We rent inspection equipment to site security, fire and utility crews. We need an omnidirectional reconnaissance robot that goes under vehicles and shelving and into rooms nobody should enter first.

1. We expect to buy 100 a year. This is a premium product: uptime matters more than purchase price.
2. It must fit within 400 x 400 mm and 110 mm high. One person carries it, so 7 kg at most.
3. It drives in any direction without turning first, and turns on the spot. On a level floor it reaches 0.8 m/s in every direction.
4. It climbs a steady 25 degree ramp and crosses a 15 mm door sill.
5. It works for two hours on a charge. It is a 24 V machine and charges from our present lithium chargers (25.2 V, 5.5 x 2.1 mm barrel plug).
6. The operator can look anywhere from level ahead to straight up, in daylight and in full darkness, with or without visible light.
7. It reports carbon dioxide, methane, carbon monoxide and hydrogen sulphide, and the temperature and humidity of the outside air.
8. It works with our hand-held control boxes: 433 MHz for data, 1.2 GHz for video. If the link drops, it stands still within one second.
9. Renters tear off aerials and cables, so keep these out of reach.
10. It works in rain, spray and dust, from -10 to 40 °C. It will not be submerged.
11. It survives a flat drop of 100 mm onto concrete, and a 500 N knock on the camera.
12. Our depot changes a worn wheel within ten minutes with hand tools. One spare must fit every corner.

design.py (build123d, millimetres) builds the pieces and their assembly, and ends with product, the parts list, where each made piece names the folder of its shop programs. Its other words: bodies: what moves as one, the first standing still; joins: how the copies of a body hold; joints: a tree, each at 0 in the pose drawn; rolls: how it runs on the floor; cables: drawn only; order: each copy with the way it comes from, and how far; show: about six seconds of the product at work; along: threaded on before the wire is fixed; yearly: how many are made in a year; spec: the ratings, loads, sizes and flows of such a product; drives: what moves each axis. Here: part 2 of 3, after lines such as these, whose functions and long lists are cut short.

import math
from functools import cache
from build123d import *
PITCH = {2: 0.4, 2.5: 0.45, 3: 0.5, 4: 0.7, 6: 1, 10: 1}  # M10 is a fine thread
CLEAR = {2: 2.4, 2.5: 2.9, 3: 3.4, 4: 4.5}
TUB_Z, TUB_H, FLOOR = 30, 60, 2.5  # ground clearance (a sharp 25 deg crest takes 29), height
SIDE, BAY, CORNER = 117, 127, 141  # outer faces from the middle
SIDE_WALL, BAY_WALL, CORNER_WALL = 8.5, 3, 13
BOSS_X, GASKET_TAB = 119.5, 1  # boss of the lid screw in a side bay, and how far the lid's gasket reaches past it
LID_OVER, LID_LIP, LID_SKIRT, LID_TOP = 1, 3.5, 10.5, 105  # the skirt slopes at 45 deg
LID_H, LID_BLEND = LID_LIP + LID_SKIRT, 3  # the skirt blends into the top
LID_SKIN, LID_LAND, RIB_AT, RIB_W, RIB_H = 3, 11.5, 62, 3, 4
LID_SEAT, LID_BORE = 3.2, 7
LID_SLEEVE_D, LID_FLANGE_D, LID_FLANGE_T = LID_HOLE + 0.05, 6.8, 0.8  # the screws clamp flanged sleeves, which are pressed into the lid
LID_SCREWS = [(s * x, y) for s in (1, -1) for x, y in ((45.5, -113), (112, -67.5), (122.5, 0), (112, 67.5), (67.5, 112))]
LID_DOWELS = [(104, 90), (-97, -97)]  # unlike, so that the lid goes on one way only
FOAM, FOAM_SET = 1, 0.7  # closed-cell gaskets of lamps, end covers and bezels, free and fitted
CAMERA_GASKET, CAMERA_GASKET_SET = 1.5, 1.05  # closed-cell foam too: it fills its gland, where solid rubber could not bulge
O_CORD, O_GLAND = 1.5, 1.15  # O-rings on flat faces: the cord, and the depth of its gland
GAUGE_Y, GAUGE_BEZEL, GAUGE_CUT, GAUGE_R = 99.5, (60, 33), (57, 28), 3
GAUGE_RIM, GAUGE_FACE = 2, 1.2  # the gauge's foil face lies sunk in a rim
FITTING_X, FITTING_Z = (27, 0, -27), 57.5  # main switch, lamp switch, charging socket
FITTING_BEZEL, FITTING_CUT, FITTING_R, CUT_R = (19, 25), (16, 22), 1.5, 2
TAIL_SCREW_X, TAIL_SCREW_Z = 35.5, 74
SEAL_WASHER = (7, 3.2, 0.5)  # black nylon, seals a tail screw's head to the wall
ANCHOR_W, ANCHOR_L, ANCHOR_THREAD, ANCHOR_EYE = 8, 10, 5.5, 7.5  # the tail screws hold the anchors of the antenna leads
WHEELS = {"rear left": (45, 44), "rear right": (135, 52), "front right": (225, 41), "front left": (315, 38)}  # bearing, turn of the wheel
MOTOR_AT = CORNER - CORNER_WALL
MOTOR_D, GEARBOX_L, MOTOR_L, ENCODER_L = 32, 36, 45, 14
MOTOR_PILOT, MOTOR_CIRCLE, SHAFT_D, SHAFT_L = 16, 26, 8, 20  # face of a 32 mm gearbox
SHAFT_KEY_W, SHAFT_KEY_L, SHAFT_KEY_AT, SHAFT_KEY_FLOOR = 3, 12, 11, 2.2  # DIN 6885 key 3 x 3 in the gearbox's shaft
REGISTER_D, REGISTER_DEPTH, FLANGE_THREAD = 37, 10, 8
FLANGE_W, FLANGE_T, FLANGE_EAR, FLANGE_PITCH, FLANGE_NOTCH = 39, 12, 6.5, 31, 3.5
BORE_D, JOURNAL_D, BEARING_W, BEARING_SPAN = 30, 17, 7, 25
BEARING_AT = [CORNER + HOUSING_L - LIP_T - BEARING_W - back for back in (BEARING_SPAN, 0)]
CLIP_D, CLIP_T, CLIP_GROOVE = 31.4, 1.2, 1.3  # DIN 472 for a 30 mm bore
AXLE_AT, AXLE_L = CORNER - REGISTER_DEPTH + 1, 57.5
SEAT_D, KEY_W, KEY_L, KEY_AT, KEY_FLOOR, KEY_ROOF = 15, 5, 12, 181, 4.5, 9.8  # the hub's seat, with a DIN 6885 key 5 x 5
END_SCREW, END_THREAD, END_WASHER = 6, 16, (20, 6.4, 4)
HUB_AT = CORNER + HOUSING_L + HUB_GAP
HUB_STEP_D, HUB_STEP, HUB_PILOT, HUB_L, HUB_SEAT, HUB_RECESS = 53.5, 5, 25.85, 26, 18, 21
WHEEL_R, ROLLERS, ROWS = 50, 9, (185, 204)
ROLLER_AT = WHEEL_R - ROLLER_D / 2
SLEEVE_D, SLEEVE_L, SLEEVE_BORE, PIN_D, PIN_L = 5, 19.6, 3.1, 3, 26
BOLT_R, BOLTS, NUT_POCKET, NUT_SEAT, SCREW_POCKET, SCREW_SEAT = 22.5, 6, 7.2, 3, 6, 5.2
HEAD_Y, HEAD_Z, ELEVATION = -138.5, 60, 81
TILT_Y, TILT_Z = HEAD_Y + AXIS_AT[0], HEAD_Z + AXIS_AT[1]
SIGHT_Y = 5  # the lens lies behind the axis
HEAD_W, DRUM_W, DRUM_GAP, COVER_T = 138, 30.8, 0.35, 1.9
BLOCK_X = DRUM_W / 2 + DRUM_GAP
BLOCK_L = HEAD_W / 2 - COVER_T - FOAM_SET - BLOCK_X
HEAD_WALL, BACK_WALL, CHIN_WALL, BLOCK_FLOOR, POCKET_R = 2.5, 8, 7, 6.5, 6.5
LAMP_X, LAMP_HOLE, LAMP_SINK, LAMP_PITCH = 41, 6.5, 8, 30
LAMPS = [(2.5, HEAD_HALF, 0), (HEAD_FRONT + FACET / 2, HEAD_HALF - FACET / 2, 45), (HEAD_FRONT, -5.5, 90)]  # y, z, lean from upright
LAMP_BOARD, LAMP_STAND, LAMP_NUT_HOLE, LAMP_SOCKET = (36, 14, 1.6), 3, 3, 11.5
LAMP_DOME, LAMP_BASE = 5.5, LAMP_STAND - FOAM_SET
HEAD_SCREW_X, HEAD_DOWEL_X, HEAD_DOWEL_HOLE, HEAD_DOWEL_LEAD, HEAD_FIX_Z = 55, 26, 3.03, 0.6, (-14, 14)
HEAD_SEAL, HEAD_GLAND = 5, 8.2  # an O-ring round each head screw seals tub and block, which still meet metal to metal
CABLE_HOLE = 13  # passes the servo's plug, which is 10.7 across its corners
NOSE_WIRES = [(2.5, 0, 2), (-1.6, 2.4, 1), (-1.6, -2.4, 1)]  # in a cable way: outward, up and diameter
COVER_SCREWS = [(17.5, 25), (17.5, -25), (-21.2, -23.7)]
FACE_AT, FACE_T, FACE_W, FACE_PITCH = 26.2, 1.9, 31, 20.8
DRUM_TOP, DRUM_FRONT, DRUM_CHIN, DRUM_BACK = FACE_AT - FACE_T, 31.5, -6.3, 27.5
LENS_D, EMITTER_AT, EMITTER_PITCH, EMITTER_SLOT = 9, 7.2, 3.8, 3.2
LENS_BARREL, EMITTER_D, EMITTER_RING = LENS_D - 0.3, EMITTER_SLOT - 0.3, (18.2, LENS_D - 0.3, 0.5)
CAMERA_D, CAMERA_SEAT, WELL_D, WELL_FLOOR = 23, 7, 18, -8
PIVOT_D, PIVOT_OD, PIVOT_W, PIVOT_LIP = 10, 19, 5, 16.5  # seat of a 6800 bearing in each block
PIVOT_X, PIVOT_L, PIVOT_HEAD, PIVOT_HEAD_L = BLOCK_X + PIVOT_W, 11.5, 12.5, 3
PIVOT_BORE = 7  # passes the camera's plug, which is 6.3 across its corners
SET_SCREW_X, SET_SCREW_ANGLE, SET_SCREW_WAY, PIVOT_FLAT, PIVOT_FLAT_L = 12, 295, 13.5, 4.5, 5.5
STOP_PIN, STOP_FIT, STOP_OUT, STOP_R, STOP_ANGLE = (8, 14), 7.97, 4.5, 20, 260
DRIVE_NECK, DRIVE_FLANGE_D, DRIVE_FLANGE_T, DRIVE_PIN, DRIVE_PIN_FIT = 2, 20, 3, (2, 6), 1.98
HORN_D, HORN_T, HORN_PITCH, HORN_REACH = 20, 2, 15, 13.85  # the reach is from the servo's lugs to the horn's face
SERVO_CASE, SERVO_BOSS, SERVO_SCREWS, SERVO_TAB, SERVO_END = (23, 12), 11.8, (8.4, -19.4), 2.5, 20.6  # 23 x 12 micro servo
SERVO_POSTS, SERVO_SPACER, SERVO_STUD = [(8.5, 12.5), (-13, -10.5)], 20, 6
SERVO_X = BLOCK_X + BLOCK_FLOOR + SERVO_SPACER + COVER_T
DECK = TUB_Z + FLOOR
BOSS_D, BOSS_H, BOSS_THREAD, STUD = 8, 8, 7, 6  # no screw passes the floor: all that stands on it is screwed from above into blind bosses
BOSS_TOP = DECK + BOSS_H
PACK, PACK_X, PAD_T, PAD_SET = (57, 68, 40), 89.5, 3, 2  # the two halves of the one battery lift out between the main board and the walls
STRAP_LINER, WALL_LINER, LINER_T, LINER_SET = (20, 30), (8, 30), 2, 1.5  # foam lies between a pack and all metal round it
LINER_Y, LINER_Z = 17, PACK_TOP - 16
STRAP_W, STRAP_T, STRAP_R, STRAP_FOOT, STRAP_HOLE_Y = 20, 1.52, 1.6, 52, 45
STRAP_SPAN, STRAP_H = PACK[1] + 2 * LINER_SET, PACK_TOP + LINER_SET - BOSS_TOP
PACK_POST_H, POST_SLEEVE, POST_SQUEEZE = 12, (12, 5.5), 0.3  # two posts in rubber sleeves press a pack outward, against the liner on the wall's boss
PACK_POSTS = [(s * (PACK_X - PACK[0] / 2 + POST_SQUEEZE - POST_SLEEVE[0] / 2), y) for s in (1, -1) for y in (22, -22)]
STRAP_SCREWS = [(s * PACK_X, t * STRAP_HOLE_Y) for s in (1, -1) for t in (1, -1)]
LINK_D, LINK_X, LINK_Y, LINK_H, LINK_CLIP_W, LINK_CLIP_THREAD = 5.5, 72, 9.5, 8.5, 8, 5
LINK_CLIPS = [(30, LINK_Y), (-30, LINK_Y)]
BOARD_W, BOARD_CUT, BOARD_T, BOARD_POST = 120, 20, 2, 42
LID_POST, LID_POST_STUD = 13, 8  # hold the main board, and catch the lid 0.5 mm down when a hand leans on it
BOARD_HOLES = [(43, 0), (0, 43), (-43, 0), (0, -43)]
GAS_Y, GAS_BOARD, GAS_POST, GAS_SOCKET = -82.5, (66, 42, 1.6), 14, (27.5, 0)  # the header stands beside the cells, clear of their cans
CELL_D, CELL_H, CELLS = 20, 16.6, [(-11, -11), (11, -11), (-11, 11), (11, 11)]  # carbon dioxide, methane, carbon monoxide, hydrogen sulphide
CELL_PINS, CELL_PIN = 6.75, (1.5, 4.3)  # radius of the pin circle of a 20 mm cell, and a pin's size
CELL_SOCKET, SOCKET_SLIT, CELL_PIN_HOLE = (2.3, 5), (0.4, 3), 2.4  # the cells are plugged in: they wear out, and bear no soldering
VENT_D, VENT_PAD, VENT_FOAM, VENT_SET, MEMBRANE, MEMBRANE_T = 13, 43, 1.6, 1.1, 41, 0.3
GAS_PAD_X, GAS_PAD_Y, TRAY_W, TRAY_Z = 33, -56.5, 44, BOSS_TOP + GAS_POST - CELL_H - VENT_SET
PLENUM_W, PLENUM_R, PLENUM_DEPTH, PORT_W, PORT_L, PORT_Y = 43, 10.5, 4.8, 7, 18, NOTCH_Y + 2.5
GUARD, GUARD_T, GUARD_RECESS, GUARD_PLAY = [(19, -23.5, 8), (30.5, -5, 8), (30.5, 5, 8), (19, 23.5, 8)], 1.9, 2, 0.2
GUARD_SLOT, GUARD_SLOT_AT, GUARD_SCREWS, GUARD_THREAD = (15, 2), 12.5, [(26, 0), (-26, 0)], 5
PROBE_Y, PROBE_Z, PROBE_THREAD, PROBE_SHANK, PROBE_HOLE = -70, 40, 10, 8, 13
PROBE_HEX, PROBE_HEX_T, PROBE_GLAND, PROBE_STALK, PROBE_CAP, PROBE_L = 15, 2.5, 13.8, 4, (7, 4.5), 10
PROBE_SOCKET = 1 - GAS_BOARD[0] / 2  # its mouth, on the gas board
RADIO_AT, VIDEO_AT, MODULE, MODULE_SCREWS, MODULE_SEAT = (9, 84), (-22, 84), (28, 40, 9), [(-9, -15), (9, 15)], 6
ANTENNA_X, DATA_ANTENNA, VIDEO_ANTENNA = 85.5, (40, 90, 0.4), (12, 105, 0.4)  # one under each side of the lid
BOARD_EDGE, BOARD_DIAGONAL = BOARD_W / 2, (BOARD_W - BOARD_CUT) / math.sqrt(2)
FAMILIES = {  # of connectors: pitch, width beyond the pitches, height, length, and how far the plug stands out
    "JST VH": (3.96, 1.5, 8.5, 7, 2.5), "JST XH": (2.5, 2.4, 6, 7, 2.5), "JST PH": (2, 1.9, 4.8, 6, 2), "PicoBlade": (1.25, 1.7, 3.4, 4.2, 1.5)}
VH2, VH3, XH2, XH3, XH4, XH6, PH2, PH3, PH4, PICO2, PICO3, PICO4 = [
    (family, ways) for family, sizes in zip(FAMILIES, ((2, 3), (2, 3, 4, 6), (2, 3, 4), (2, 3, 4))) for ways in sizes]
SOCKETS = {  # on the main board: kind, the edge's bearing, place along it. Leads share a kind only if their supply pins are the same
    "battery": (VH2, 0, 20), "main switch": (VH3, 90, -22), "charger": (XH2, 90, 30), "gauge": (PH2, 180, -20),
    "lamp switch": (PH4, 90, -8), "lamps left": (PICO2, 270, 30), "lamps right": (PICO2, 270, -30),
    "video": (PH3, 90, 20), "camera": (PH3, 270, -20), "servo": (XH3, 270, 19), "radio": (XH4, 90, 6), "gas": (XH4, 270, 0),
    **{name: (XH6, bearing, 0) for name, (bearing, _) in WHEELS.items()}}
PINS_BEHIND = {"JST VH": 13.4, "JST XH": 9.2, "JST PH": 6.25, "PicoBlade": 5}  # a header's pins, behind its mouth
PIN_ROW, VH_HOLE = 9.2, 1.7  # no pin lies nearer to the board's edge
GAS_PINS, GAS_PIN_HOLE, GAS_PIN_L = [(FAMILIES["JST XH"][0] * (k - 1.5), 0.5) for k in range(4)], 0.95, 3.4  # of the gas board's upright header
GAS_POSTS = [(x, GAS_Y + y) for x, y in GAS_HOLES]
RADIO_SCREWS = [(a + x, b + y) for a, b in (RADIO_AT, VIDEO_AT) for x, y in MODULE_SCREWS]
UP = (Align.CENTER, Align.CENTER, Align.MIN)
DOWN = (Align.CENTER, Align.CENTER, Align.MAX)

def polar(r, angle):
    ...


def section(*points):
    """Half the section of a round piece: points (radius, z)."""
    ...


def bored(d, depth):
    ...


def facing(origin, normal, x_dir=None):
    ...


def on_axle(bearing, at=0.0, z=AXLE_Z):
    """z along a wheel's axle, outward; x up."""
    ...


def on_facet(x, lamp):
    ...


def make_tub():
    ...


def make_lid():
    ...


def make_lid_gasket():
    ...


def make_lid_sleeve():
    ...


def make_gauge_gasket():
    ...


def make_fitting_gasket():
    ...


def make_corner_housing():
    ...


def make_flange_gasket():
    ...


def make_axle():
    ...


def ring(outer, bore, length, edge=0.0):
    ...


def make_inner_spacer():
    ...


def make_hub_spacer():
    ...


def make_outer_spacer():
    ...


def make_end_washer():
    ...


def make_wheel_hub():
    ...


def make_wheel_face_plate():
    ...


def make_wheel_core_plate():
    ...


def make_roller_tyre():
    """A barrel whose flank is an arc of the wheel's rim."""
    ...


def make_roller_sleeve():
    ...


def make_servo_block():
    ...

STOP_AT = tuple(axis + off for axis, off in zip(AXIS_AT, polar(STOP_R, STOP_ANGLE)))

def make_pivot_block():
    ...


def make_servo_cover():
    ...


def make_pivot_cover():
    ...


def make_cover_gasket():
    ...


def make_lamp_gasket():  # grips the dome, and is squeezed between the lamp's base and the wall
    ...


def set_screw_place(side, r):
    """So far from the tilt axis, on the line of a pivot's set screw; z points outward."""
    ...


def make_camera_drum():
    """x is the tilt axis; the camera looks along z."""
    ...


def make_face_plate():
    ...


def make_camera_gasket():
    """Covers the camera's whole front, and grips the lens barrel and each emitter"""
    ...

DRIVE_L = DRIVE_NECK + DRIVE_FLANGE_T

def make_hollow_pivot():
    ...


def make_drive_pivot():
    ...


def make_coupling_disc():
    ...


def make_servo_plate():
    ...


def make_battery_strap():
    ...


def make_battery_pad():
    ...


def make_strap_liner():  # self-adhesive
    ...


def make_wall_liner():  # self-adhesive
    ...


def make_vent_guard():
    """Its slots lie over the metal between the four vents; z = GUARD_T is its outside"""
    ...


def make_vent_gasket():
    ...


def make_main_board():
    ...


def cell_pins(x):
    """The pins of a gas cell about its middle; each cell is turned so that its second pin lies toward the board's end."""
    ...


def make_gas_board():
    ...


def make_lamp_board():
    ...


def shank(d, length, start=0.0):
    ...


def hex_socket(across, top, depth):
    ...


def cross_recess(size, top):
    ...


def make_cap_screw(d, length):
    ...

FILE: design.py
def make_countersunk_screw(d, length, head, drive):
    with BuildPart() as screw:
        revolve(section(*shank(d, length, (head - d) / 2), (head / 2, 0), (0, 0)), Axis.Z)
        if drive == "hex":
            extrude(hex_socket({2: 1.3, 3: 2}[d], 0, 1.3 * d / 3), d, mode=Mode.SUBTRACT)
        elif drive == "cross":
            cross_recess(d, 0)
        else:
            Box(head, 1.2, 1.1, align=DOWN, mode=Mode.SUBTRACT)
    return screw.part


def make_button_screw(length):
    with BuildPart() as screw:
        revolve(section(*shank(3, length), (2.85, 0), (2.85, 0.25), (2.6, 0.66), (1.3, 1.65), (0, 1.65)), Axis.Z)
        extrude(hex_socket(2, 1.65, 1.1), 2, mode=Mode.SUBTRACT)
    return screw.part


def make_plate_screw():
    with BuildPart() as screw:
        revolve(section((0, -13), (0.3, -13), (1.45, -10.68), (1.45, 0), (2.75, 0), (2.75, 1.39), (1.8, 2.4), (0, 2.4)), Axis.Z)
        cross_recess(3, 2.4)
    return screw.part


def make_set_screw():
    with BuildPart() as screw:
        revolve(section(*shank(4, 5), (0, 0)), Axis.Z)
        extrude(hex_socket(2, 0, 1.95), 2, mode=Mode.SUBTRACT)
    return screw.part


def make_post(length, stud):
    with BuildPart() as post:
        extrude(hex_socket(5.5, length, length), length)
        revolve(section(*shank(3, stud), (0, 0)), Axis.Z)
        with Locations((0, 0, length)):
            bored(3, 7)
    return post.part


def make_cable_anchor():
    with BuildPart() as anchor:
        Box(ANCHOR_W, ANCHOR_W, ANCHOR_L, align=UP)
        fillet(anchor.edges().filter_by(Axis.X).group_by(Axis.Z)[-1], 1.5)
        Cylinder(3 / 2, ANCHOR_THREAD, align=UP, mode=Mode.SUBTRACT)
        with Locations((0, 0, ANCHOR_EYE)):
            Box(ANCHOR_W, 5, 2.8, mode=Mode.SUBTRACT)
    return anchor.part


def make_lock_nut():
    with BuildPart() as nut:
        extrude(hex_socket(7, 3.2, 3.2), 3.2)
        revolve(section((0, 3.2), (3.3, 3.2), (3.3, 4.5), (2.8, 5), (0, 5)), Axis.Z)
        Hole(2)
    return nut.part


def make_pin(d, length):
    with BuildPart() as pin:
        Cylinder(d / 2, length, align=UP)
        chamfer(pin.edges().filter_by(GeomType.CIRCLE), d / 10)
    return pin.part


def make_o_ring(bore):
    with BuildPart() as seal:
        Torus((bore + O_CORD) / 2, O_CORD / 2)
    return seal.part


def make_link_clip():
    """A pedestal with two sprung jaws; the link lies along x."""
    with BuildPart() as clip:
        Box(LINK_CLIP_W, LINK_CLIP_W, LINK_H, align=UP)
        with Locations((0, 0, LINK_H)):
            Cylinder(LINK_CLIP_W / 2, LINK_CLIP_W, rotation=(0, 90, 0))
            Cylinder(LINK_D / 2, LINK_CLIP_W, rotation=(0, 90, 0), mode=Mode.SUBTRACT)
            Box(LINK_CLIP_W, 0.75 * LINK_D, LINK_D, align=UP, mode=Mode.SUBTRACT)
        Cylinder(3 / 2, LINK_CLIP_THREAD, align=UP, mode=Mode.SUBTRACT)
    return clip.part


def make_climate_probe():
    """A threaded shank, a hexagon with the groove of its O-ring, a stalk and a filter cap round the chip; z = 0 is the wall."""
    cap, cap_l = PROBE_CAP
    with BuildPart() as probe:
        extrude(hex_socket(PROBE_HEX, PROBE_HEX_T, PROBE_HEX_T), PROBE_HEX_T)
        Cylinder(PROBE_GLAND / 2, O_GLAND, align=UP, mode=Mode.SUBTRACT)
        revolve(section(*shank(PROBE_THREAD, PROBE_SHANK, -O_GLAND), (0, O_GLAND)), Axis.Z)
        Cylinder(PROBE_STALK / 2, PROBE_L, align=UP)
        with Locations((0, 0, PROBE_L)):
            Cylinder(cap / 2, cap_l, align=DOWN)
        fillet(probe.edges().sort_by(Axis.Z)[-1], 1.5)
    return probe.part


def make_grommet(hole, length, wires):
    """A sleeve that lines a cable way; its membrane grips the wires and shuts the way. It is slit from end to end and to each wire's hole,
    and is wrapped round the leads once their plugs are through; the slits shut in the hole and are left out"""
    r = hole / 2 + 0.1
    with BuildPart() as grommet:
        revolve(section((r - 1.1, -length), (r - 0.5, -length), (r, 0.5 - length), (r, 0), (r + 1.1, 0), (r + 1.1, 1.5), (r - 1.1, 1.5)), Axis.Z)
        with BuildSketch(Plane.XY.offset(0.5)):
            Circle(r)
            for x, y, d in wires:
                with Locations((x, y)):
                    Circle(d / 2, mode=Mode.SUBTRACT)
        extrude(amount=1)
    return grommet.part


def make_key(width, length):
    with BuildPart() as key:
        with BuildSketch():
            SlotOverall(length, width)
        extrude(amount=width)
    return key.part


def make_circlip():
    with BuildPart() as clip:
        with BuildSketch():
            Circle(CLIP_D / 2)
            with Locations((0.6, 0)):
                Circle(13.3, mode=Mode.SUBTRACT)
            with Locations((12.5, 4.6), (12.5, -4.6)):
                Circle(2.2)
                Circle(1, mode=Mode.SUBTRACT)
            with Locations((14, 0)):
                Rectangle(10, 5.4, mode=Mode.SUBTRACT)
        extrude(amount=CLIP_T)
    return clip.part


def make_gearbox():
    with BuildPart() as gearbox:
        Cylinder(MOTOR_D / 2, GEARBOX_L, align=DOWN)
        chamfer(gearbox.edges().filter_by(GeomType.CIRCLE), 0.5)
        Cylinder(MOTOR_PILOT / 2 - 0.02, 2, align=UP)
        with Locations((0, 0, 2)):
            bored(SHAFT_D + 0.06, 12)
        with PolarLocations(MOTOR_CIRCLE / 2, 4):
            bored(3, 6)
    return gearbox.part


def make_motor():
    with BuildPart() as motor:
        Cylinder(MOTOR_D / 2 - 0.5, MOTOR_L, align=DOWN)
        chamfer(motor.edges().filter_by(GeomType.CIRCLE), 0.8)
    return motor.part


def socket_size(kind):
    """Width, height and length of a socket, and how far its plug stands out."""
    family, ways = kind
    pitch, more, *rest = FAMILIES[family]
    return pitch * ways + more, *rest


def make_socket(kind):
    """z is the way that the plug comes out, y = 0 the side that lies on the board."""
    width, height, length, _ = socket_size(kind)
    with BuildPart() as socket:
        Box(width, height, length, align=(Align.CENTER, Align.MIN, Align.MAX))
        with Locations((0, height / 2, 0)):
            Box(width - 1.6, height - 1.6, length - 1.5, align=DOWN, mode=Mode.SUBTRACT)
        with Locations((0, height - 0.5, 0)):  # keyway
            Box(1.4, 1, length - 2, align=DOWN, mode=Mode.SUBTRACT)
    return socket.part


def make_plug(kind):
    width, height, length, out = socket_size(kind)
    with BuildPart() as plug:
        with Locations((0, height / 2, out)):
            Box(width - 1.56, height - 1.6, length - 1.5 + out, align=DOWN)  # its sides grip in the socket
            Box(width - 0.4, height - 1, 1, align=DOWN)
        with Locations((0, height - 0.6, out)):  # key
            Box(1.2, 0.8, length - 2.5 + out, align=DOWN)
    return plug.part


def make_gas_header():
    """An upright socket; z = 0 is the board."""
    with BuildPart() as header:
        add(UPRIGHT * make_socket(XH4))
        with Locations(*GAS_PINS):
            Box(0.64, 0.64, GAS_PIN_L, align=DOWN)
    return header.part


UPRIGHT = Pos(0, -socket_size(XH4)[1] / 2, socket_size(XH4)[2])
ENCODER_SOCKET = Pos(0, MOTOR_D / 2 - 0.2, -3)


def make_encoder():
    with BuildPart() as encoder:
        Cylinder(MOTOR_D / 2, ENCODER_L, align=DOWN)
        fillet(encoder.edges().sort_by(Axis.Z)[0], 2)
        add(ENCODER_SOCKET * make_socket(XH6))
    return encoder.part


SHAFT_KEY = facing((SHAFT_KEY_FLOOR, 0, SHAFT_KEY_AT), (1, 0, 0), (0, 0, 1))


def make_motor_shaft():
    with BuildPart() as shaft:
        with Locations((0, 0, SHAFT_L)):
            Cylinder(SHAFT_D / 2, SHAFT_L + 9.9, align=DOWN)
        chamfer(shaft.edges().sort_by(Axis.Z)[-1], 0.4)
        add(SHAFT_KEY * make_key(SHAFT_KEY_W, SHAFT_KEY_L), mode=Mode.SUBTRACT)
    return shaft.part


def make_servo():
    """z is the shaft, z = 0 the front of the lugs."""
    middle = sum(SERVO_SCREWS) / 2
    with BuildPart() as servo:
        with Locations((middle, 0, -SERVO_END)):
            Box(*SERVO_CASE, SERVO_END + 4.2, align=UP)
        with Locations((middle, 0, 0)):
            Box(32.4, SERVO_CASE[1], SERVO_TAB, align=DOWN)
        fillet(servo.edges().filter_by(Axis.Z), 0.8)
        Cylinder(SERVO_BOSS / 2, 8.2, align=UP)
        with Locations((0, 0, 8.2)):
            bored(4.86, 6)
        with Locations(*[(x, 0) for x in SERVO_SCREWS]):
            Hole(2.2 / 2)
    return servo.part


HORN_FLOOR = HORN_REACH - HORN_T + 0.1  # the spline's end, from the servo's lugs


def make_servo_spline():
    """Its teeth, which turn the horn, are left out here and in the horn"""
    with BuildPart() as spline:
        with Locations((0, 0, HORN_FLOOR)):
            Cylinder(2.4, HORN_FLOOR - 2.3, align=DOWN)
            bored(2.5, 6)
    return spline.part


def make_servo_horn():
    with BuildPart() as horn:
        Cylinder(HORN_D / 2, HORN_T, align=UP)
        Cylinder(3.75, 5, align=UP)
        Hole(2.7 / 2)
        with Locations((0, 0, 5)):
            bored(4.8, 5 - HORN_T + 0.1)
        with GridLocations(HORN_PITCH, 0, 2, 1):
            Hole(2 / 2)
    return horn.part


CAMERA_L = DRUM_TOP - CAMERA_GASKET_SET - CAMERA_SEAT
CAMERA_SOCKET = facing((1.5, -3, 0), (-1, 0, 0), (0, 1, 0))


def make_camera():
    with BuildPart() as camera:
        Cylinder(CAMERA_D / 2 - 0.1, CAMERA_L, align=UP)
        chamfer(camera.edges().sort_by(Axis.Z)[0], 0.5)
        with Locations((0, 0, CAMERA_L)):
            bored(EMITTER_RING[0], EMITTER_RING[2])
        add(CAMERA_SOCKET * make_socket(PICO3))
        Cylinder(LENS_BARREL / 2, FACE_AT - CAMERA_SEAT - 0.3, align=UP)
        with Locations((0, 0, FACE_AT - CAMERA_SEAT)):
            bored(5, 1.5)
    return camera.part


def dome(d, height, rise):
    with BuildPart() as piece:
        with BuildSketch(Plane.XZ):
            with BuildLine():
                Polyline((0, height), (0, 0), (d / 2, 0), (d / 2, height - rise))
                TangentArc((0, height), (d / 2, height - rise), tangent=(1, 0))
            make_face()
        revolve(axis=Axis.Z)
    return piece.part


def make_emitters():
    """Eight infrared emitters on their ring board."""
    with BuildPart() as emitters:
        add(ring(*EMITTER_RING))
        with PolarLocations(EMITTER_AT, 4), GridLocations(0, EMITTER_PITCH, 1, 2):
            add(dome(EMITTER_D, 3.4, 1.2))
    return emitters.part


def make_lamp():
    with BuildPart() as lamp:
        Cylinder(4, LAMP_BASE, align=UP)
        add(dome(LAMP_DOME, LAMP_STAND + HEAD_WALL, 2.1))
    return lamp.part


def make_lamp_nut():
    with BuildPart() as nut:
        revolve(section((1, -1.4), (1.45, -1.4), (1.45, 0), (2.2, 0), (2.2, LAMP_STAND), (1, LAMP_STAND)), Axis.Z)
    return nut.part


def snap_in(bezel, r, cut, depth, panel):
    """A panel fitting: a bezel on z = 0, and a body with a sprung claw at each end of x."""
    half = cut[0] / 2
    with BuildPart() as fitting:
        with BuildSketch():
            RectangleRounded(*bezel, r)
        extrude(amount=1.5)
        chamfer(fitting.edges().group_by(Axis.Z)[-1], 0.5)
        with BuildSketch():
            RectangleRounded(cut[0] - 0.2, cut[1] - 0.2, CUT_R)
        extrude(amount=-depth)
        with GridLocations(cut[0] - 2, 0, 2, 1):
            Box(2.4, 8, depth - 1.5, align=DOWN, mode=Mode.SUBTRACT)
        with BuildSketch(Plane.XZ):
            Polygon((half - 0.9, -0.5), (half - 0.9, 0.5 - depth), (half - 0.1, 0.5 - depth), (half - 0.1, -panel - 3), (half + 0.5, -panel - 0.4),
                    (half + 0.5, -panel), (half - 0.1, -panel), (half - 0.1, -0.5), align=None)
            mirror(about=Plane.YZ)
        extrude(amount=3, both=True)
    return fitting.part


FITTING_L, TERMINAL_L, GAUGE_L = 13, 6, 12


def tail_fitting():
    with BuildPart() as fitting:
        add(snap_in(FITTING_BEZEL[::-1], FITTING_R, FITTING_CUT[::-1], FITTING_L, BAY_WALL + FOAM_SET))
        with Locations((0, 0, -FITTING_L)):  # sleeved terminals
            Box(11, 6, TERMINAL_L, align=DOWN)
    return fitting.part


def make_rocker_switch():
    with BuildPart() as switch:
        add(tail_fitting())
        with BuildSketch(Plane.XZ):
            Polygon((-9, 1), (9, 1), (9, 1.8), (0, 1.9), (-8.5, 3.4), align=None)
        extrude(amount=6.5, both=True)
    return switch.part


def make_charging_socket():
    with BuildPart() as socket:
        add(tail_fitting())
        Cylinder(5.5, 3, align=UP)
        with Locations((0, 0, 3)):
            bored(5.7, 10)  # for a 5.5 x 2.1 barrel plug
        with Locations((0, 0, -7)):
            Cylinder(1, 8, align=UP)
    return socket.part


SCREEN, SCREEN_AT, BUTTON_AT = (41, 12), (0, 1), (-12, 11)


def make_gauge():
    with BuildPart() as gauge:
        add(snap_in(GAUGE_BEZEL, GAUGE_R, GAUGE_CUT, GAUGE_L, LID_SKIN + FOAM_SET))
        with BuildSketch(Plane.XY.offset(GAUGE_FACE)):
            RectangleRounded(*(side - 2 * GAUGE_RIM for side in GAUGE_BEZEL), GAUGE_R - GAUGE_RIM)
        extrude(amount=1, mode=Mode.SUBTRACT)
        with Locations(Pos(*SCREEN_AT, 1.5)):
            Box(*SCREEN, 1.2, align=DOWN, mode=Mode.SUBTRACT)
    return gauge.part


def slab(width, length, height, r=0.0):
    with BuildPart() as piece:
        Box(width, length, height, align=UP)
        if r:
            fillet(piece.edges().filter_by(Axis.Z), r)
    return piece.part


def make_battery_pack():
    with BuildPart() as pack:
        Box(*PACK, align=UP)
        fillet(pack.edges().filter_by(Axis.Y), 6)
        fillet(pack.faces().filter_by(Axis.Y).edges(), 1.5)
    return pack.part


def make_cell_socket():  # its two spring fingers are drawn as the pin spreads them
    with BuildPart() as socket:
        Cylinder(CELL_SOCKET[0] / 2, CELL_SOCKET[1], align=UP)
        Hole(CELL_PIN[0] / 2)
        with Locations((0, 0, CELL_SOCKET[1])):
            Box(SOCKET_SLIT[0], CELL_SOCKET[0], SOCKET_SLIT[1], align=DOWN, mode=Mode.SUBTRACT)
    return socket.part


def make_gas_cell():
    with BuildPart() as cell:
        Cylinder(CELL_D / 2, CELL_H, align=UP)
        with Locations((0, 0, CELL_H)):
            bored(VENT_D, 0.5)
        with Locations(*cell_pins(0)):
            Cylinder(CELL_PIN[0] / 2, CELL_PIN[1], align=DOWN)
    return cell.part


MODULE_SOCKET = Pos(0, 9, MODULE[2])


def module_socket(kind):
    return MODULE_SOCKET * Pos(0, 0, socket_size(kind)[2])


def make_radio_module(kind):
    """A shielded module with its socket on top."""
    with BuildPart() as module:
        add(slab(*MODULE, 2))
        with Locations((0, -7, MODULE[2])), GridLocations(4, 0, 6, 1):
            Box(2, 22, 1.5, align=DOWN, mode=Mode.SUBTRACT)
        add(module_socket(kind) * make_socket(kind))
        with Locations(*[(x, y, MODULE[2]) for x, y in MODULE_SCREWS]):
            bored(6, MODULE[2] - MODULE_SEAT)
            bored(CLEAR[3], MODULE[2])
    return module.part


# ======== Places
BEARINGS = [bearing for bearing, _ in WHEELS.values()]
FIXED = [on_axle(bearing) for bearing in BEARINGS]
MOTORS = [on_axle(bearing, MOTOR_AT) * Rot(0, 0, 180 * (bearing % 180 == 45)) for bearing in BEARINGS]
ENCODERS = [motor * Pos(0, 0, -GEARBOX_L - MOTOR_L) for motor in MOTORS]
TURNED = [on_axle(bearing) * Rot(0, 0, -turn) for bearing, turn in WHEELS.values()]
FLIP = Rot(180, 0, 0)
ROW_PLACES = [wheel * row for wheel in TURNED for row in (Pos(0, 0, ROWS[0]) * Rot(0, 0, 360 / BOLTS) * FLIP, Pos(0, 0, ROWS[1]))]
ROLLER_PLACES = [row * Rot(0, 0, (k + 0.5) * 360 / ROLLERS) * Pos(ROLLER_AT, 0, 0) * Rot(90, 0, 0) for row in ROW_PLACES for k in range(ROLLERS)]
BOLT_PLACES = [wheel * Rot(0, 0, 720 * k / BOLTS) * Pos(BOLT_R, 0, 0) for wheel in TURNED for k in range(BOLTS // 2)]
FLANGE_HOLES = [(x * FLANGE_PITCH / 2, y * FLANGE_PITCH / 2) for x in (1, -1) for y in (1, -1)]
HEAD, TILT = Pos(0, HEAD_Y, HEAD_Z), Pos(0, TILT_Y, TILT_Z)
DRUM = TILT * Rot(90 - ELEVATION, 0, 0)
CAMERA = DRUM * Pos(0, SIGHT_Y, 0)
FACETS = [HEAD * on_facet(side * LAMP_X, lamp) * Rot(0, 0, 90 - 90 * side) for side in (1, -1) for lamp in LAMPS]
LAMP_PLACES = [facet * Pos(0, 0, -HEAD_WALL - LAMP_STAND) for facet in FACETS]
COVERS = [HEAD * facing((side * (HEAD_W / 2 - COVER_T), 0, 0), (side, 0, 0), (0, side, 0)) for side in (1, -1)]
SERVO = TILT * facing((SERVO_X, 0, 0), (-1, 0, 0), (0, 0, 1))
SERVO_MOUNT = HEAD * facing((SERVO_X - COVER_T, 0, 0), (1, 0, 0), (0, 1, 0))
PIVOT_BEARINGS = [TILT * facing((side * BLOCK_X, 0, 0), (side, 0, 0)) for side in (1, -1)]
DRIVE = DRUM * facing((PIVOT_X, 0, 0), (1, 0, 0), (0, *polar(1, SET_SCREW_ANGLE)))
HORN = DRIVE * Pos(0, 0, SERVO_X - HORN_REACH - PIVOT_X) * Rot(0, 0, 90)
PIVOT = DRUM * facing((-PIVOT_X, 0, 0), (-1, 0, 0))
BOARD_TOP = BOSS_TOP + BOARD_POST + BOARD_T
GAS_TOP = BOSS_TOP + GAS_POST + GAS_BOARD[2]
CELL_PLACES = [Pos(x, GAS_Y + y, BOSS_TOP + GAS_POST) * Rot(0, 0, 180 * (x > 0)) * FLIP for x, y in CELLS]
FITTINGS = [facing((x, BAY + FOAM_SET, FITTING_Z), (0, 1, 0), (0, 0, 1)) for x in FITTING_X]
ANCHORS = [facing((side * TAIL_SCREW_X, BAY - BAY_WALL, TAIL_SCREW_Z), (0, -1, 0), (side, 0, 0)) for side in (1, -1)]
GAUGE = Pos(0, GAUGE_Y, LID_TOP + FOAM_SET)
GAS_HEADER = Pos(0, GAS_Y, GAS_TOP) * Pos(*GAS_SOCKET) * Rot(0, 0, 90)
RADIO, VIDEO = Pos(*RADIO_AT, BOSS_TOP), Pos(*VIDEO_AT, BOSS_TOP)
GUARD_PLACE = Pos(0, GAS_Y, TUB_Z + GUARD_RECESS) * FLIP
PROBE = facing((-SIDE, PROBE_Y, PROBE_Z), (-1, 0, 0), (0, 0, 1))
STRAP_LINERS = [place for x in (PACK_X, -PACK_X) for t in (1, -1) for place in (
    Pos(x, t * LINER_Y, BOSS_TOP + STRAP_H - LINER_T), facing((x, t * STRAP_SPAN / 2, LINER_Z), (0, -t, 0), (1, 0, 0)))]


def board_socket(name):
    (family, _), bearing, along = SOCKETS[name]
    mouth = (BOARD_DIAGONAL if bearing % 90 else BOARD_EDGE) - max(PIN_ROW - PINS_BEHIND[family], 0)
    return Rot(0, 0, bearing) * facing((mouth, along, BOARD_TOP), (1, 0, 0), (0, 1, 0))


LAMP_NAMES = [f"lamp {k + 1}" for k in range(len(LAMP_PLACES))]
SOCKET_PLACES = {**{name: (SOCKETS[name][0], board_socket(name)) for name in SOCKETS},
                 "climate": (PICO4, facing((PROBE_SOCKET, GAS_Y, GAS_TOP), (-1, 0, 0), (0, -1, 0))),
                 **{name: (PICO2, lamp * facing((LAMP_SOCKET, 0, -LAMP_BOARD[2]), (1, 0, 0), (0, -1, 0))) for name, lamp in zip(LAMP_NAMES, LAMP_PLACES)}}
PLUG_PLACES = {**SOCKET_PLACES, "gas board": (XH4, GAS_HEADER * UPRIGHT), "camera module": (PICO3, CAMERA * Pos(0, 0, CAMERA_SEAT) * CAMERA_SOCKET),
               "radio module": (XH4, RADIO * module_socket(XH4)), "video module": (PH3, VIDEO * module_socket(PH3)),
               **{name + " encoder": (XH6, encoder * ENCODER_SOCKET) for name, encoder in zip(WHEELS, ENCODERS)}}


def sockets(kind):
    return each([place for its, place in SOCKET_PLACES.values() if its == kind], make_socket(kind))


def plugs(kind):
    return each([place for its, place in PLUG_PLACES.values() if its == kind], make_plug(kind))


def each(places, piece):
    return [place * piece for place in places]


def along(places, *distances):
    return [place * Pos(0, 0, d) for place in places for d in distances]


if __name__ == "__main__":
    small_screw = make_countersunk_screw(2, 6, 3.8, "cross")
    assembly = Compound(children=[
        Location((0, 0, TUB_Z)) * make_tub(),  # Tub-1
        Location((0, 0, TUB_Z + TUB_H)) * make_lid_gasket(),  # Lid gasket-1
        Location((0, 0, LID_TOP - LID_H)) * make_lid(),  # Lid-1
        *each([Pos(x, y, LID_TOP - LID_H + LID_SEAT + LID_FLANGE_T) for x, y in LID_SCREWS], make_cap_screw(3, 12)),  # Lid screw
        *each([Pos(x, y, LID_TOP - LID_H + LID_SEAT) for x, y in LID_SCREWS], make_lid_sleeve()),  # Lid sleeve
        *each([Pos(x, y, TUB_Z + TUB_H - 5.5) for x, y in LID_DOWELS]
              + [facing((s * HEAD_DOWEL_X, 5.5 - SIDE, HEAD_Z + z), (0, -1, 0)) for s in (1, -1) for z in HEAD_FIX_Z], make_pin(3, 10)),  # Dowel
        GAUGE * Pos(0, 0, -FOAM) * make_gauge_gasket(),  # Gauge gasket-1
        GAUGE * make_gauge(),  # Battery gauge-1
        GAUGE * Pos(*SCREEN_AT, 0.3) * slab(*SCREEN, GAUGE_FACE - 0.3),  # Gauge screen-1
        GAUGE * Pos(*BUTTON_AT, GAUGE_FACE) * dome(4.5, 0.5, 0.3),  # Gauge button-1
        *each(FITTINGS[:2], make_rocker_switch()),  # Rocker switch
        FITTINGS[2] * make_charging_socket(),  # Charging socket-1
        *each(along(FITTINGS, -FOAM), make_fitting_gasket()),  # Fitting gasket
        *each(ANCHORS, make_cable_anchor()),  # Cable anchor
        *each(along(ANCHORS, -BAY_WALL - SEAL_WASHER[2]), ring(*SEAL_WASHER)),  # Sealing washer
        *each([place * FLIP for place in along(ANCHORS, -BAY_WALL - SEAL_WASHER[2])], make_button_screw(8)),  # Tail screw
        *each(MOTORS, make_gearbox()),  # Gearbox
        *each(along(MOTORS, -GEARBOX_L), make_motor()),  # Motor
        *each(ENCODERS, make_encoder()),  # Encoder

        *each(along(TURNED, MOTOR_AT), make_motor_shaft()),  # Motor shaft
        *each([shaft * SHAFT_KEY for shaft in along(TURNED, MOTOR_AT)], make_key(SHAFT_KEY_W, SHAFT_KEY_L)),  # Motor key
        *each([c * Pos(*polar(MOTOR_CIRCLE / 2, 90 * k), CORNER - REGISTER_DEPTH - 0.04) for c in FIXED for k in range(4)], make_countersunk_screw(3, 8, 6.72, "hex")),  # Motor screw
        *each(along(FIXED, CORNER - REGISTER_DEPTH), make_flange_gasket()),  # Flange gasket
        *each(along(FIXED, CORNER), make_corner_housing()),  # Corner housing
        *each([c * Pos(x, y, CORNER + FLANGE_EAR) for c in FIXED for x, y in FLANGE_HOLES], make_cap_screw(3, 12)),  # Flange screw
        *each(along(FIXED, *BEARING_AT), ring(BORE_D, 21.8, BEARING_W, 0.3)),  # Axle bearing outer ring
        *each(along(TURNED, *BEARING_AT), ring(21.2, JOURNAL_D, BEARING_W)),  # Axle bearing inner ring
        *each(along(FIXED, BEARING_AT[0] + BEARING_W), make_outer_spacer()),  # Outer spacer
        *each(along(TURNED, BEARING_AT[0] + BEARING_W), make_inner_spacer()),  # Inner spacer
        *each(along(TURNED, BEARING_AT[1] + BEARING_W), make_hub_spacer()),  # Hub spacer
        *each(along(FIXED, BEARING_AT[0] - CLIP_T), make_circlip()),  # Circlip
        *each(along(TURNED, AXLE_AT), make_axle()),  # Axle
        *each([w * facing((KEY_FLOOR, 0, KEY_AT), (1, 0, 0), (0, 0, 1)) for w in TURNED], make_key(KEY_W, KEY_L)),  # Key
        *each(along(TURNED, HUB_AT), make_wheel_hub()),  # Wheel hub
        *each(along(TURNED, HUB_AT + HUB_SEAT), make_end_washer()),  # End washer
        *each(along(TURNED, HUB_AT + HUB_SEAT + END_WASHER[2]), make_cap_screw(END_SCREW, 16)),  # End screw
        *each(ROW_PLACES, make_wheel_face_plate()),  # Wheel face plate
        *each([row * FLIP for row in ROW_PLACES], make_wheel_core_plate()),  # Wheel core plate
        *each([row * Pos(*polar(BOLT_R, (k + 0.5) * 360 / BOLTS), SCREW_SEAT) for row in ROW_PLACES for k in range(BOLTS)], make_plate_screw()),  # Plate screw
        *each([bolt * Pos(0, 0, HUB_AT + 0.1) * FLIP for bolt in BOLT_PLACES], make_countersunk_screw(4, 40, 8.4, "slot")),  # Wheel bolt
        *each([bolt * Pos(0, 0, ROWS[1] + NUT_SEAT) * Rot(0, 0, 30) for bolt in BOLT_PLACES], make_lock_nut()),  # Wheel nut
        *each(ROLLER_PLACES, make_roller_tyre()),  # Roller tyre
        *each(ROLLER_PLACES, make_roller_sleeve()),  # Roller sleeve
        *each(along(ROLLER_PLACES, -PIN_L / 2), make_pin(PIN_D, PIN_L)),  # Roller pin
        HEAD * Pos(BLOCK_X, 0, 0) * make_servo_block(),  # Servo block-1
        HEAD * Pos(-BLOCK_X, 0, 0) * make_pivot_block(),  # Pivot block-1
        *each([HEAD * facing((side * (BLOCK_X + BLOCK_L + FOAM / 2) - FOAM / 2, 0, 0), (1, 0, 0), (0, 1, 0)) for side in (1, -1)], make_cover_gasket()),  # Cover gasket
        COVERS[0] * make_servo_cover(),  # Servo cover-1
        COVERS[1] * make_pivot_cover(),  # Pivot cover-1
        *each([cover * Pos(s * y, z, COVER_T - 0.1) for s, cover in zip((1, -1), COVERS) for y, z in COVER_SCREWS], make_countersunk_screw(2, 6, 3.8, "hex")),  # Cover screw
        *each([facing((s * HEAD_SCREW_X, SIDE_WALL - SIDE, HEAD_Z + z), (0, 1, 0)) for s in (1, -1) for z in HEAD_FIX_Z], make_cap_screw(4, 16)),  # Head screw
        *each([facing((s * HEAD_SCREW_X, O_GLAND / 2 - SIDE, HEAD_Z + z), (0, 1, 0)) for s in (1, -1) for z in HEAD_FIX_Z], make_o_ring(HEAD_SEAL)),  # Head seal
        *each([facing((s * HEAD_SCREW_X, SIDE_WALL - SIDE, HEAD_Z), (0, 1, 0), (s, 0, 0)) for s in (1, -1)], make_grommet(CABLE_HOLE, SIDE_WALL + BACK_WALL + 0.5, NOSE_WIRES)),  # Grommet
        *each(along(LAMP_PLACES, -LAMP_BOARD[2]), make_lamp_board()),  # Lamp board
        *each(LAMP_PLACES, make_lamp()),  # Lamp
        *each(along(LAMP_PLACES, LAMP_BASE), make_lamp_gasket()),  # Lamp gasket
        *each([lamp * Pos(s * LAMP_PITCH / 2, 0, 0) for lamp in LAMP_PLACES for s in (1, -1)], make_lamp_nut()),  # Lamp nut
        *each([facet * Pos(s * LAMP_PITCH / 2, 0, -0.1) for facet in FACETS for s in (1, -1)], small_screw),  # Lamp screw
        SERVO * make_servo(),  # Servo-1
        SERVO * make_servo_spline(),  # Servo spline-1
        SERVO_MOUNT * make_servo_plate(),  # Servo plate-1
        *each([SERVO_MOUNT * Pos(y, z, -SERVO_SPACER) for y, z in SERVO_POSTS], make_post(SERVO_SPACER, SERVO_STUD)),  # Servo spacer
        *each([SERVO_MOUNT * Pos(y, z, COVER_T) for y, z in SERVO_POSTS], make_cap_screw(3, 8)),  # Mount screw
        *each([SERVO * Pos(x, 0, -SERVO_TAB) * FLIP for x in SERVO_SCREWS], make_cap_screw(2, 5)),  # Servo screw
        HORN * make_servo_horn(),  # Servo horn-1
        *each([HORN * Pos(s * HORN_PITCH / 2, 0, HORN_T) for s in (1, -1)], make_cap_screw(2, 6)),  # Horn screw
        HORN * FLIP * make_cap_screw(2.5, 6),  # Spline screw-1
        DRIVE * Pos(0, 0, DRIVE_L) * make_coupling_disc(),  # Coupling disc-1
        *each([DRIVE * Pos(s * HORN_PITCH / 2, 0, DRIVE_NECK) for s in (1, -1)], make_pin(*DRIVE_PIN)),  # Drive pin
        DRIVE * make_drive_pivot(),  # Drive pivot-1
        DRUM * make_camera_drum(),  # Camera drum-1
        PIVOT * make_hollow_pivot(),  # Hollow pivot-1
        *each([DRUM * set_screw_place(side, tip + 5) for side, tip in ((1, PIVOT_FLAT), (-1, PIVOT_D / 2))], make_set_screw()),  # Set screw
        PIVOT * Pos(0, 0, PIVOT_HEAD_L) * make_grommet(PIVOT_BORE, PIVOT_HEAD_L + PIVOT_L, [(0, 0, NOSE_WIRES[0][2])]),  # Pivot grommet-1
        *each(PIVOT_BEARINGS, ring(12.9, PIVOT_D, PIVOT_W)),  # Pivot bearing inner ring
        *each(PIVOT_BEARINGS, ring(PIVOT_OD, 13.4, PIVOT_W, 0.3)),  # Pivot bearing outer ring
        HEAD * facing((STOP_OUT - BLOCK_X, *STOP_AT), (-1, 0, 0)) * make_pin(*STOP_PIN),  # Stop pin-1
        CAMERA * Pos(0, 0, CAMERA_SEAT) * make_camera(),  # Camera-1
        CAMERA * Pos(0, 0, FACE_AT - 1.5) * dome(5, 1.6, 1),  # Camera lens-1
        CAMERA * Pos(0, 0, CAMERA_SEAT + CAMERA_L - EMITTER_RING[2]) * make_emitters(),  # Infrared emitters-1
        CAMERA * Pos(0, 0, CAMERA_SEAT + CAMERA_L) * make_camera_gasket(),  # Camera gasket-1
        CAMERA * Pos(0, 0, DRUM_TOP) * make_face_plate(),  # Face plate-1
        *each([CAMERA * Pos(s * FACE_PITCH / 2, t * FACE_PITCH / 2, FACE_AT - 0.1) for s in (1, -1) for t in (1, -1)], small_screw),  # Face screw
        *each([Pos(x, y, BOSS_TOP + STRAP_T) for x, y in STRAP_SCREWS], make_button_screw(6)),  # Strap screw
        *each([Pos(x, y, BOSS_TOP) for x, y in PACK_POSTS], make_post(PACK_POST_H, STUD)),  # Pack post
        *each([Pos(x, y, BOSS_TOP) for x, y in PACK_POSTS], ring(*POST_SLEEVE, PACK_POST_H)),  # Post sleeve
        *each([Pos(s * PACK_X, 0, DECK) for s in (1, -1)], make_battery_pad()),  # Battery pad
        *each([facing((s * BOSS_X, 0, DECK + PAD_SET + PACK[2] / 2), (-s, 0, 0), (0, 1, 0)) for s in (1, -1)], make_wall_liner()),  # Wall liner
        *each([Pos(s * PACK_X, 0, DECK + PAD_SET) for s in (1, -1)], make_battery_pack()),  # Battery pack
        *each([Pos(s * PACK_X, 0, BOSS_TOP) for s in (1, -1)], make_battery_strap()),  # Battery strap
        *each(STRAP_LINERS, make_strap_liner()),  # Strap liner
        Location((0, GAS_Y, TUB_Z + PLENUM_DEPTH - MEMBRANE_T)) * slab(MEMBRANE, MEMBRANE, MEMBRANE_T, PLENUM_R - 1),  # Vent membrane-1
        GUARD_PLACE * make_vent_guard(),  # Vent guard-1
        *each([GUARD_PLACE * Pos(x, y, GUARD_T - 0.15) for x, y in GUARD_SCREWS], make_countersunk_screw(2.5, 6, 4.7, "cross")),  # Guard screw
        Location((0, GAS_Y, TRAY_Z)) * make_vent_gasket(),  # Vent gasket-1
        *each([Pos(x, y, BOSS_TOP) for x, y in GAS_POSTS], make_post(GAS_POST, STUD)),  # Short standoff
        Location((0, GAS_Y, BOSS_TOP + GAS_POST)) * make_gas_board(),  # Gas board-1
        CELL_PLACES[0] * make_gas_cell(),  # Carbon dioxide sensor-1
        CELL_PLACES[1] * make_gas_cell(),  # Methane sensor-1
        CELL_PLACES[2] * make_gas_cell(),  # Carbon monoxide sensor-1
        CELL_PLACES[3] * make_gas_cell(),  # Hydrogen sulphide sensor-1
        *each([cell * Pos(*pin) * FLIP for cell in CELL_PLACES for pin in cell_pins(0)], make_cell_socket()),  # Cell socket
        PROBE * make_climate_probe(),  # Climate probe-1
        PROBE * Pos(0, 0, O_GLAND / 2) * make_o_ring(PROBE_THREAD),  # Probe seal-1
        *each([Pos(x, y, BOSS_TOP) for x, y in BOARD_HOLES], make_post(BOARD_POST, STUD)),  # Long standoff
        Location((0, 0, BOARD_TOP - BOARD_T)) * make_main_board(),  # Main board-1
        *each([Pos(x, y, BOARD_TOP) for x, y in LINK_CLIPS], make_link_clip()),  # Link clip
        *each([Pos(x, y, BOARD_TOP - BOARD_T) * FLIP for x, y in LINK_CLIPS], make_button_screw(6)),  # Clip screw
        *each([Pos(x, y, BOARD_TOP) for x, y in BOARD_HOLES], make_post(LID_POST, LID_POST_STUD)),  # Lid post
        *each([Pos(x, y, GAS_TOP) for x, y in GAS_POSTS], make_button_screw(6)),  # Board screw
        RADIO * make_radio_module(XH4),  # Data radio-1
        VIDEO * make_radio_module(PH3),  # Video transmitter-1
        *each([Pos(x, y, BOSS_TOP + MODULE_SEAT) for x, y in RADIO_SCREWS], make_cap_screw(3, 12)),  # Radio screw
        Location((ANTENNA_X, 0, LID_TOP - LID_SKIN - DATA_ANTENNA[2])) * slab(*DATA_ANTENNA, 2),  # Foil antenna-1
        Location((-ANTENNA_X, 0, LID_TOP - LID_SKIN - VIDEO_ANTENNA[2])) * slab(*VIDEO_ANTENNA, 2),  # Video antenna-1
        GAS_HEADER * make_gas_header(),  # Gas header-1
        *sockets(VH2),  # Power socket
        *sockets(VH3),  # Switch socket
        *sockets(XH2),  # Socket 2 way
        *sockets(XH3),  # Socket 3 way
        *sockets(XH4),  # Socket 4 way
        *sockets(XH6),  # Socket 6 way
        *sockets(PH2),  # Small socket 2 way
        *sockets(PH3),  # Small socket 3 way
        *sockets(PH4),  # Small socket 4 way
        *sockets(PICO2),  # Lamp socket
        *sockets(PICO4),  # Probe socket
        *plugs(VH2),  # Power plug
        *plugs(VH3),  # Switch plug
        *plugs(XH2),  # Plug 2 way
        *plugs(XH3),  # Plug 3 way
        *plugs(XH4),  # Plug 4 way
        *plugs(XH6),  # Plug 6 way
        *plugs(PH2),  # Small plug 2 way
        *plugs(PH3),  # Small plug 3 way
        *plugs(PH4),  # Small plug 4 way
        *plugs(PICO2),  # Lamp plug
        *plugs(PICO3),  # Camera plug
        *plugs(PICO4),  # Probe plug
    ])


# ======== The product
def names(piece, count, group=0):
    """The names of count copies of a piece: the first so many, or a later group of them."""
    return [f"{piece}-{group * count + k + 1}" for k in range(count)]


def point(place, *local):
    return [round(v, 3) for v in (place * Pos(*local)).position]


def way(place, *local):
    return [round(v, 4) for v in (place * Pos(*local)).position - place.position]


def made(folder, material, finish):
    return {"folder": folder, "material": material, "finish": finish}


def unit(name, finish, grams, material="steel", **more):
    return {"bought": name, "finish": finish, "material": material, "grams": grams, **more}


def thread(male, d, start, end, x=0.0, y=0.0):
    return {"male": male, "d": d, "pitch": PITCH[d], "from": [x, y, start], "to": [x, y, end]}


def post_piece(length, grams):
    """A standoff that screws into a boss of the floor."""
    return unit(f"hexagon standoff M3 x {length}, male and female", "aluminium", grams, "aluminium", threads=[thread(True, 3, 0, -STUD), thread(False, 3, length, length - 7)])


def put(copies, side=None, travel=20, **more):
    return {"put": [copies] if isinstance(copies, str) else copies, **({"from": side, "travel": travel} if side else {}), **more}


def connector_piece(kind, part):
    """The name of the socket or plug of a kind."""
    family, ways = kind
    single = {VH2: "power", VH3: "switch", PICO2: "lamp", PICO3: "camera", PICO4: "probe"}
    return (f"{single[kind]} {part}" if kind in single else f"{'small ' * (family == 'JST PH')}{part} {ways} way").capitalize()


def connector(name, part):
    """The copy of the socket or plug that serves name."""
    places = SOCKET_PLACES if part == "socket" else PLUG_PLACES
    same = [n for n in places if places[n][0] == places[name][0]]
    return f"{connector_piece(places[name][0], part)}-{same.index(name) + 1}"


ALUMINIUM, SHEET, STAINLESS, NYLON, BLACK = "aluminium 6061-T6", "aluminium 5052-H32", "stainless steel 303", "PA6-GF30", "#1b1c1e anodised"
SHAFT_ALLOY, BRASS = "aluminium 7075-T6", "brass C360"
RATINGS = {"JST VH": (10, 0.5), "JST XH": (3, 0.15), "JST PH": (2, 0.1), "PicoBlade": (1, 0.04)}  # amperes, grams a way
GEAR_MOTOR = "32 mm planetary gear motor 24 V 20 W, 27:1, 190 rpm, 0.8 N m, 8 mm keyed shaft, with two-channel Hall encoder"
SERVO_UNIT = "metal-geared micro servo 23 x 12, 5 V, 0.3 N m, with horn"
CAMERA_UNIT = "camera module 12 V 1.5 W, sealed 150 deg lens, with 8 infrared emitters"
GAUGE_UNIT = "snap-in LCD battery gauge 8 to 63 V 0.1 W, with a foil face"
BATTERY = "lithium-ion saddle battery 24 V (6S2P 18650 in two linked halves) 5.2 Ah 115 Wh, 10 A, with one protection board that balances it and reads its thermistor"
SMALL_SCREW = unit("ISO 7046 M2x6 countersunk screw, cross recess", "stainless steel", 0.2, threads=[thread(True, 2, -0.9, -6)])
PIECES = {
    "Tub": made("tub", ALUMINIUM, BLACK),
    "Lid": made("lid", "ABS", "#232527 paint"),  # plastic, so that the antennas under it can radiate
    "Lid sleeve": made("lid_sleeve", BRASS, "brass"),
    **{name: made(name.lower().replace(" ", "_"), "foam", "black foam") for name in ("Lid gasket", "Gauge gasket", "Fitting gasket", "Cover gasket", "Lamp gasket", "Camera gasket")},
    "Corner housing": made("corner_housing", ALUMINIUM, BLACK),
    "Flange gasket": made("flange_gasket", "rubber EPDM", "black rubber"),
    "Axle": made("axle", SHAFT_ALLOY, "aluminium"),
    "Inner spacer": made("inner_spacer", ALUMINIUM, "aluminium"),
    "Hub spacer": made("hub_spacer", BRASS, "brass"),
    "Outer spacer": made("outer_spacer", ALUMINIUM, "aluminium"),
    "End washer": made("end_washer", SHAFT_ALLOY, "aluminium"),
    "Wheel hub": made("wheel_hub", ALUMINIUM, BLACK),
    "Wheel face plate": made("wheel_face_plate", NYLON, "#b4bcbc plastic"),
    "Wheel core plate": made("wheel_core_plate", NYLON, "#b4bcbc plastic"),
    "Roller tyre": made("roller_tyre", "rubber NR", "black rubber"),
    "Roller sleeve": made("roller_sleeve", BRASS, "brass"),
    "Servo block": made("servo_block", ALUMINIUM, BLACK),
    "Pivot block": made("pivot_block", ALUMINIUM, BLACK),
    "Servo cover": made("servo_cover", SHEET, BLACK),
    "Pivot cover": made("pivot_cover", SHEET, BLACK),
    "Camera drum": made("camera_drum", ALUMINIUM, BLACK),
    "Face plate": made("face_plate", SHEET, BLACK),
    "Hollow pivot": made("hollow_pivot", STAINLESS, "stainless steel"),
    "Drive pivot": made("drive_pivot", STAINLESS, "stainless steel"),
    "Coupling disc": made("coupling_disc", "rubber NBR", "black rubber"),
    "Servo plate": made("servo_plate", SHEET, "aluminium"),
    "Battery strap": made("battery_strap", SHEET, "aluminium"),
    "Battery pad": made("battery_pad", "foam", "dark grey foam"),
    "Strap liner": made("strap_liner", "foam", "dark grey foam"),
    "Wall liner": made("wall_liner", "foam", "dark grey foam"),
    "Vent guard": made("vent_guard", SHEET, BLACK),
    "Vent gasket": made("vent_gasket", "foam", "dark grey foam"),
    "Main board": made("main_board", "FR4", "green plastic"),
    "Gas board": made("gas_board", "FR4", "green plastic"),
    "Lamp board": made("lamp_board", "FR4", "white plastic"),
    "Gearbox": unit(GEAR_MOTOR, "steel", 140, threads=[thread(False, 3, 0, -6, *polar(MOTOR_CIRCLE / 2, 90 * k)) for k in range(4)]),
    "Motor": unit(GEAR_MOTOR, "zinc steel", 140),
    "Encoder": unit(GEAR_MOTOR, "black plastic", 12, "PA6"),
    "Motor shaft": unit(GEAR_MOTOR, "steel", 11),
    "Motor key": unit(GEAR_MOTOR, "steel", 0.8),
    "Servo": unit(SERVO_UNIT, "#2a3f8f plastic", 13, "PA6"),
    "Servo spline": unit(SERVO_UNIT, "brass", 1, "brass", threads=[thread(False, 2.5, HORN_FLOOR, HORN_FLOOR - 6)]),
    "Servo horn": unit("aluminium disc horn 20 mm for a 4.8 mm spline", "aluminium", 2, "aluminium", threads=[thread(False, 2, HORN_T, 0, s * HORN_PITCH / 2) for s in (1, -1)]),
    "Servo spacer": unit("hexagon standoff M3 x 20, male and female", "aluminium", 1.3, "aluminium", threads=[thread(True, 3, 0, -SERVO_STUD), thread(False, 3, SERVO_SPACER, SERVO_SPACER - 7)]),
    "Camera": unit(CAMERA_UNIT, "black plastic", 16, "ABS"),
    "Camera lens": unit(CAMERA_UNIT, "#39456b plastic", 0.2, "glass"),
    "Infrared emitters": unit(CAMERA_UNIT, "#101014 plastic", 0.6, "PC"),
    "Lamp": unit("white power LED 3 V 1 W, 8 mm emitter", "#fffbe8 plastic", 0.4, "PC"),
    "Lamp nut": unit("solder-on threaded spacer M2 x 3", "zinc steel", 0.3, threads=[thread(False, 2, LAMP_STAND, -1.4)]),
    "Battery gauge": unit(GAUGE_UNIT, "#17181a plastic", 18, "ABS"),
    "Gauge screen": unit(GAUGE_UNIT, "#bfe0cb plastic", 2, "glass"),
    "Gauge button": unit(GAUGE_UNIT, "white plastic", 0.005, "ABS"),
    "Rocker switch": unit("snap-in splash-proof rocker switch 24 V 16 A", "black plastic", 7, "PA6"),
    "Charging socket": unit("snap-in DC charging socket 5.5 x 2.1, 30 V 3 A, closed at the back", "black plastic", 6, "PA6"),
    "Battery pack": unit(BATTERY, "#2d62b5 plastic", 310, "PVC"),
    "Data radio": unit("shielded data radio module 433 MHz 5 V 0.5 W", "aluminium", 18, "aluminium"),
    "Video transmitter": unit("shielded video transmitter 1.2 GHz 12 V 3 W", "#8f2420 paint", 24, "aluminium"),
    "Foil antenna": unit("self-adhesive meander foil antenna 433 MHz, 90 x 40", "copper", 2, "PET"),
    "Video antenna": unit("self-adhesive foil dipole 1.2 GHz, 105 x 12", "copper", 1, "PET"),
    "Cable anchor": unit("screw-on cable anchor, tapped M3", "black plastic", 0.8, "PA6", threads=[thread(False, 3, 0, ANCHOR_THREAD)]),
    "Carbon dioxide sensor": unit("infrared CO2 sensor, 0 to 100 %, 20 mm, 5 V 0.3 W", "stainless steel", 15),
    "Methane sensor": unit("infrared CH4 sensor, 0 to 4 %, 20 mm, 5 V 0.3 W", "stainless steel", 15),
    "Carbon monoxide sensor": unit("electrochemical CO sensor, 0 to 1000 ppm, 20 mm", "#b32a22 plastic", 5, "ABS"),
    "Hydrogen sulphide sensor": unit("electrochemical H2S sensor, 0 to 100 ppm, 20 mm", "#c9a227 plastic", 5, "ABS"),
    "Vent membrane": unit("self-adhesive gas-permeable PTFE vent membrane 41 x 41", "white plastic", 0.5, "PET"),
    "Climate probe": unit("SHT31 temperature and humidity probe 5 V 0.01 W, I2C, M10 x 1, with filter cap and lead", "black plastic", 2, "PA6", threads=[thread(True, PROBE_THREAD, 0, -PROBE_SHANK)]),
    **{connector_piece((family, ways), part): unit(f"{family} {ways}-way {sold_as}, {RATINGS[family][0]} A", finish, round(RATINGS[family][1] * ways, 2), "PA6")
       for part, sold_as, finish, places in (("socket", "header", "white plastic", SOCKET_PLACES), ("plug", "plug", "#e9e2cf plastic", PLUG_PLACES))
       for (family, ways), _ in places.values()},
    "Gas header": unit("JST XH 4-way upright header, 3 A", "white plastic", 0.6, "PA6"),
    "Long standoff": post_piece(BOARD_POST, 3),
    "Short standoff": post_piece(GAS_POST, 1),
    "Pack post": post_piece(PACK_POST_H, 0.8),
    "Post sleeve": unit("EPDM tube 5.5 x 12, cut to 12", "black rubber", 1.2, "rubber EPDM"),
    "Link clip": unit("screw-on nylon standoff clip for a 5.5 mm cable, tapped M3", "white plastic", 0.6, "PA6", threads=[thread(False, 3, 0, LINK_CLIP_THREAD)]),
    "Lid post": unit("hexagon standoff M3 x 13, male and female", "aluminium", 0.9, "aluminium", threads=[thread(True, 3, 0, -LID_POST_STUD)]),
    "Cell socket": unit("solder-in spring receptacle for a 1.5 mm pin", "brass", 0.1, "brass"),
    "Head seal": {"bought": f"ORING {HEAD_SEAL}x{O_CORD}", "material": "rubber EPDM"},
    "Probe seal": {"bought": f"ORING {PROBE_THREAD}x{O_CORD}", "material": "rubber EPDM"},
    "Sealing washer": {"bought": "NYLON M3", "finish": "black plastic"},
    # The bearings are sealed on both sides (2RS); their balls and seals are left out
    "Axle bearing outer ring": {"bought": "BEARING 6903"},
    "Axle bearing inner ring": {"bought": "BEARING 6903"},
    "Pivot bearing outer ring": {"bought": "BEARING 6800"},
    "Pivot bearing inner ring": {"bought": "BEARING 6800"},
    "Grommet": unit("split rubber sleeve grommet with membrane, for a 13 mm hole, 17 long", "black rubber", 1.1, "rubber EPDM"),
    "Pivot grommet": unit("split rubber sleeve grommet with membrane, for a 7 mm hole, 14 long", "black rubber", 0.4, "rubber EPDM"),
    "Circlip": unit("DIN 472 circlip 30 x 1.2", "blackened steel", 2, "spring steel", flexible=True),
    "Key": unit("DIN 6885 A parallel key 5 x 5 x 12", "steel", 2.1),
    "Wheel bolt": unit("ISO 2009 M4x40 slotted countersunk screw", "stainless steel", 3.6, threads=[thread(True, 4, -2.2, -40)]),
    "Cover screw": {**SMALL_SCREW, "bought": "DIN 7991 M2x6 countersunk socket screw"},  # an L-key reaches it beside the wheel
    **dict.fromkeys(("Lamp screw", "Face screw"), SMALL_SCREW),
    "Guard screw": unit("ISO 7046 M2.5x6 countersunk screw, cross recess", "stainless steel", 0.3, threads=[thread(True, 2.5, -1.1, -6)]),
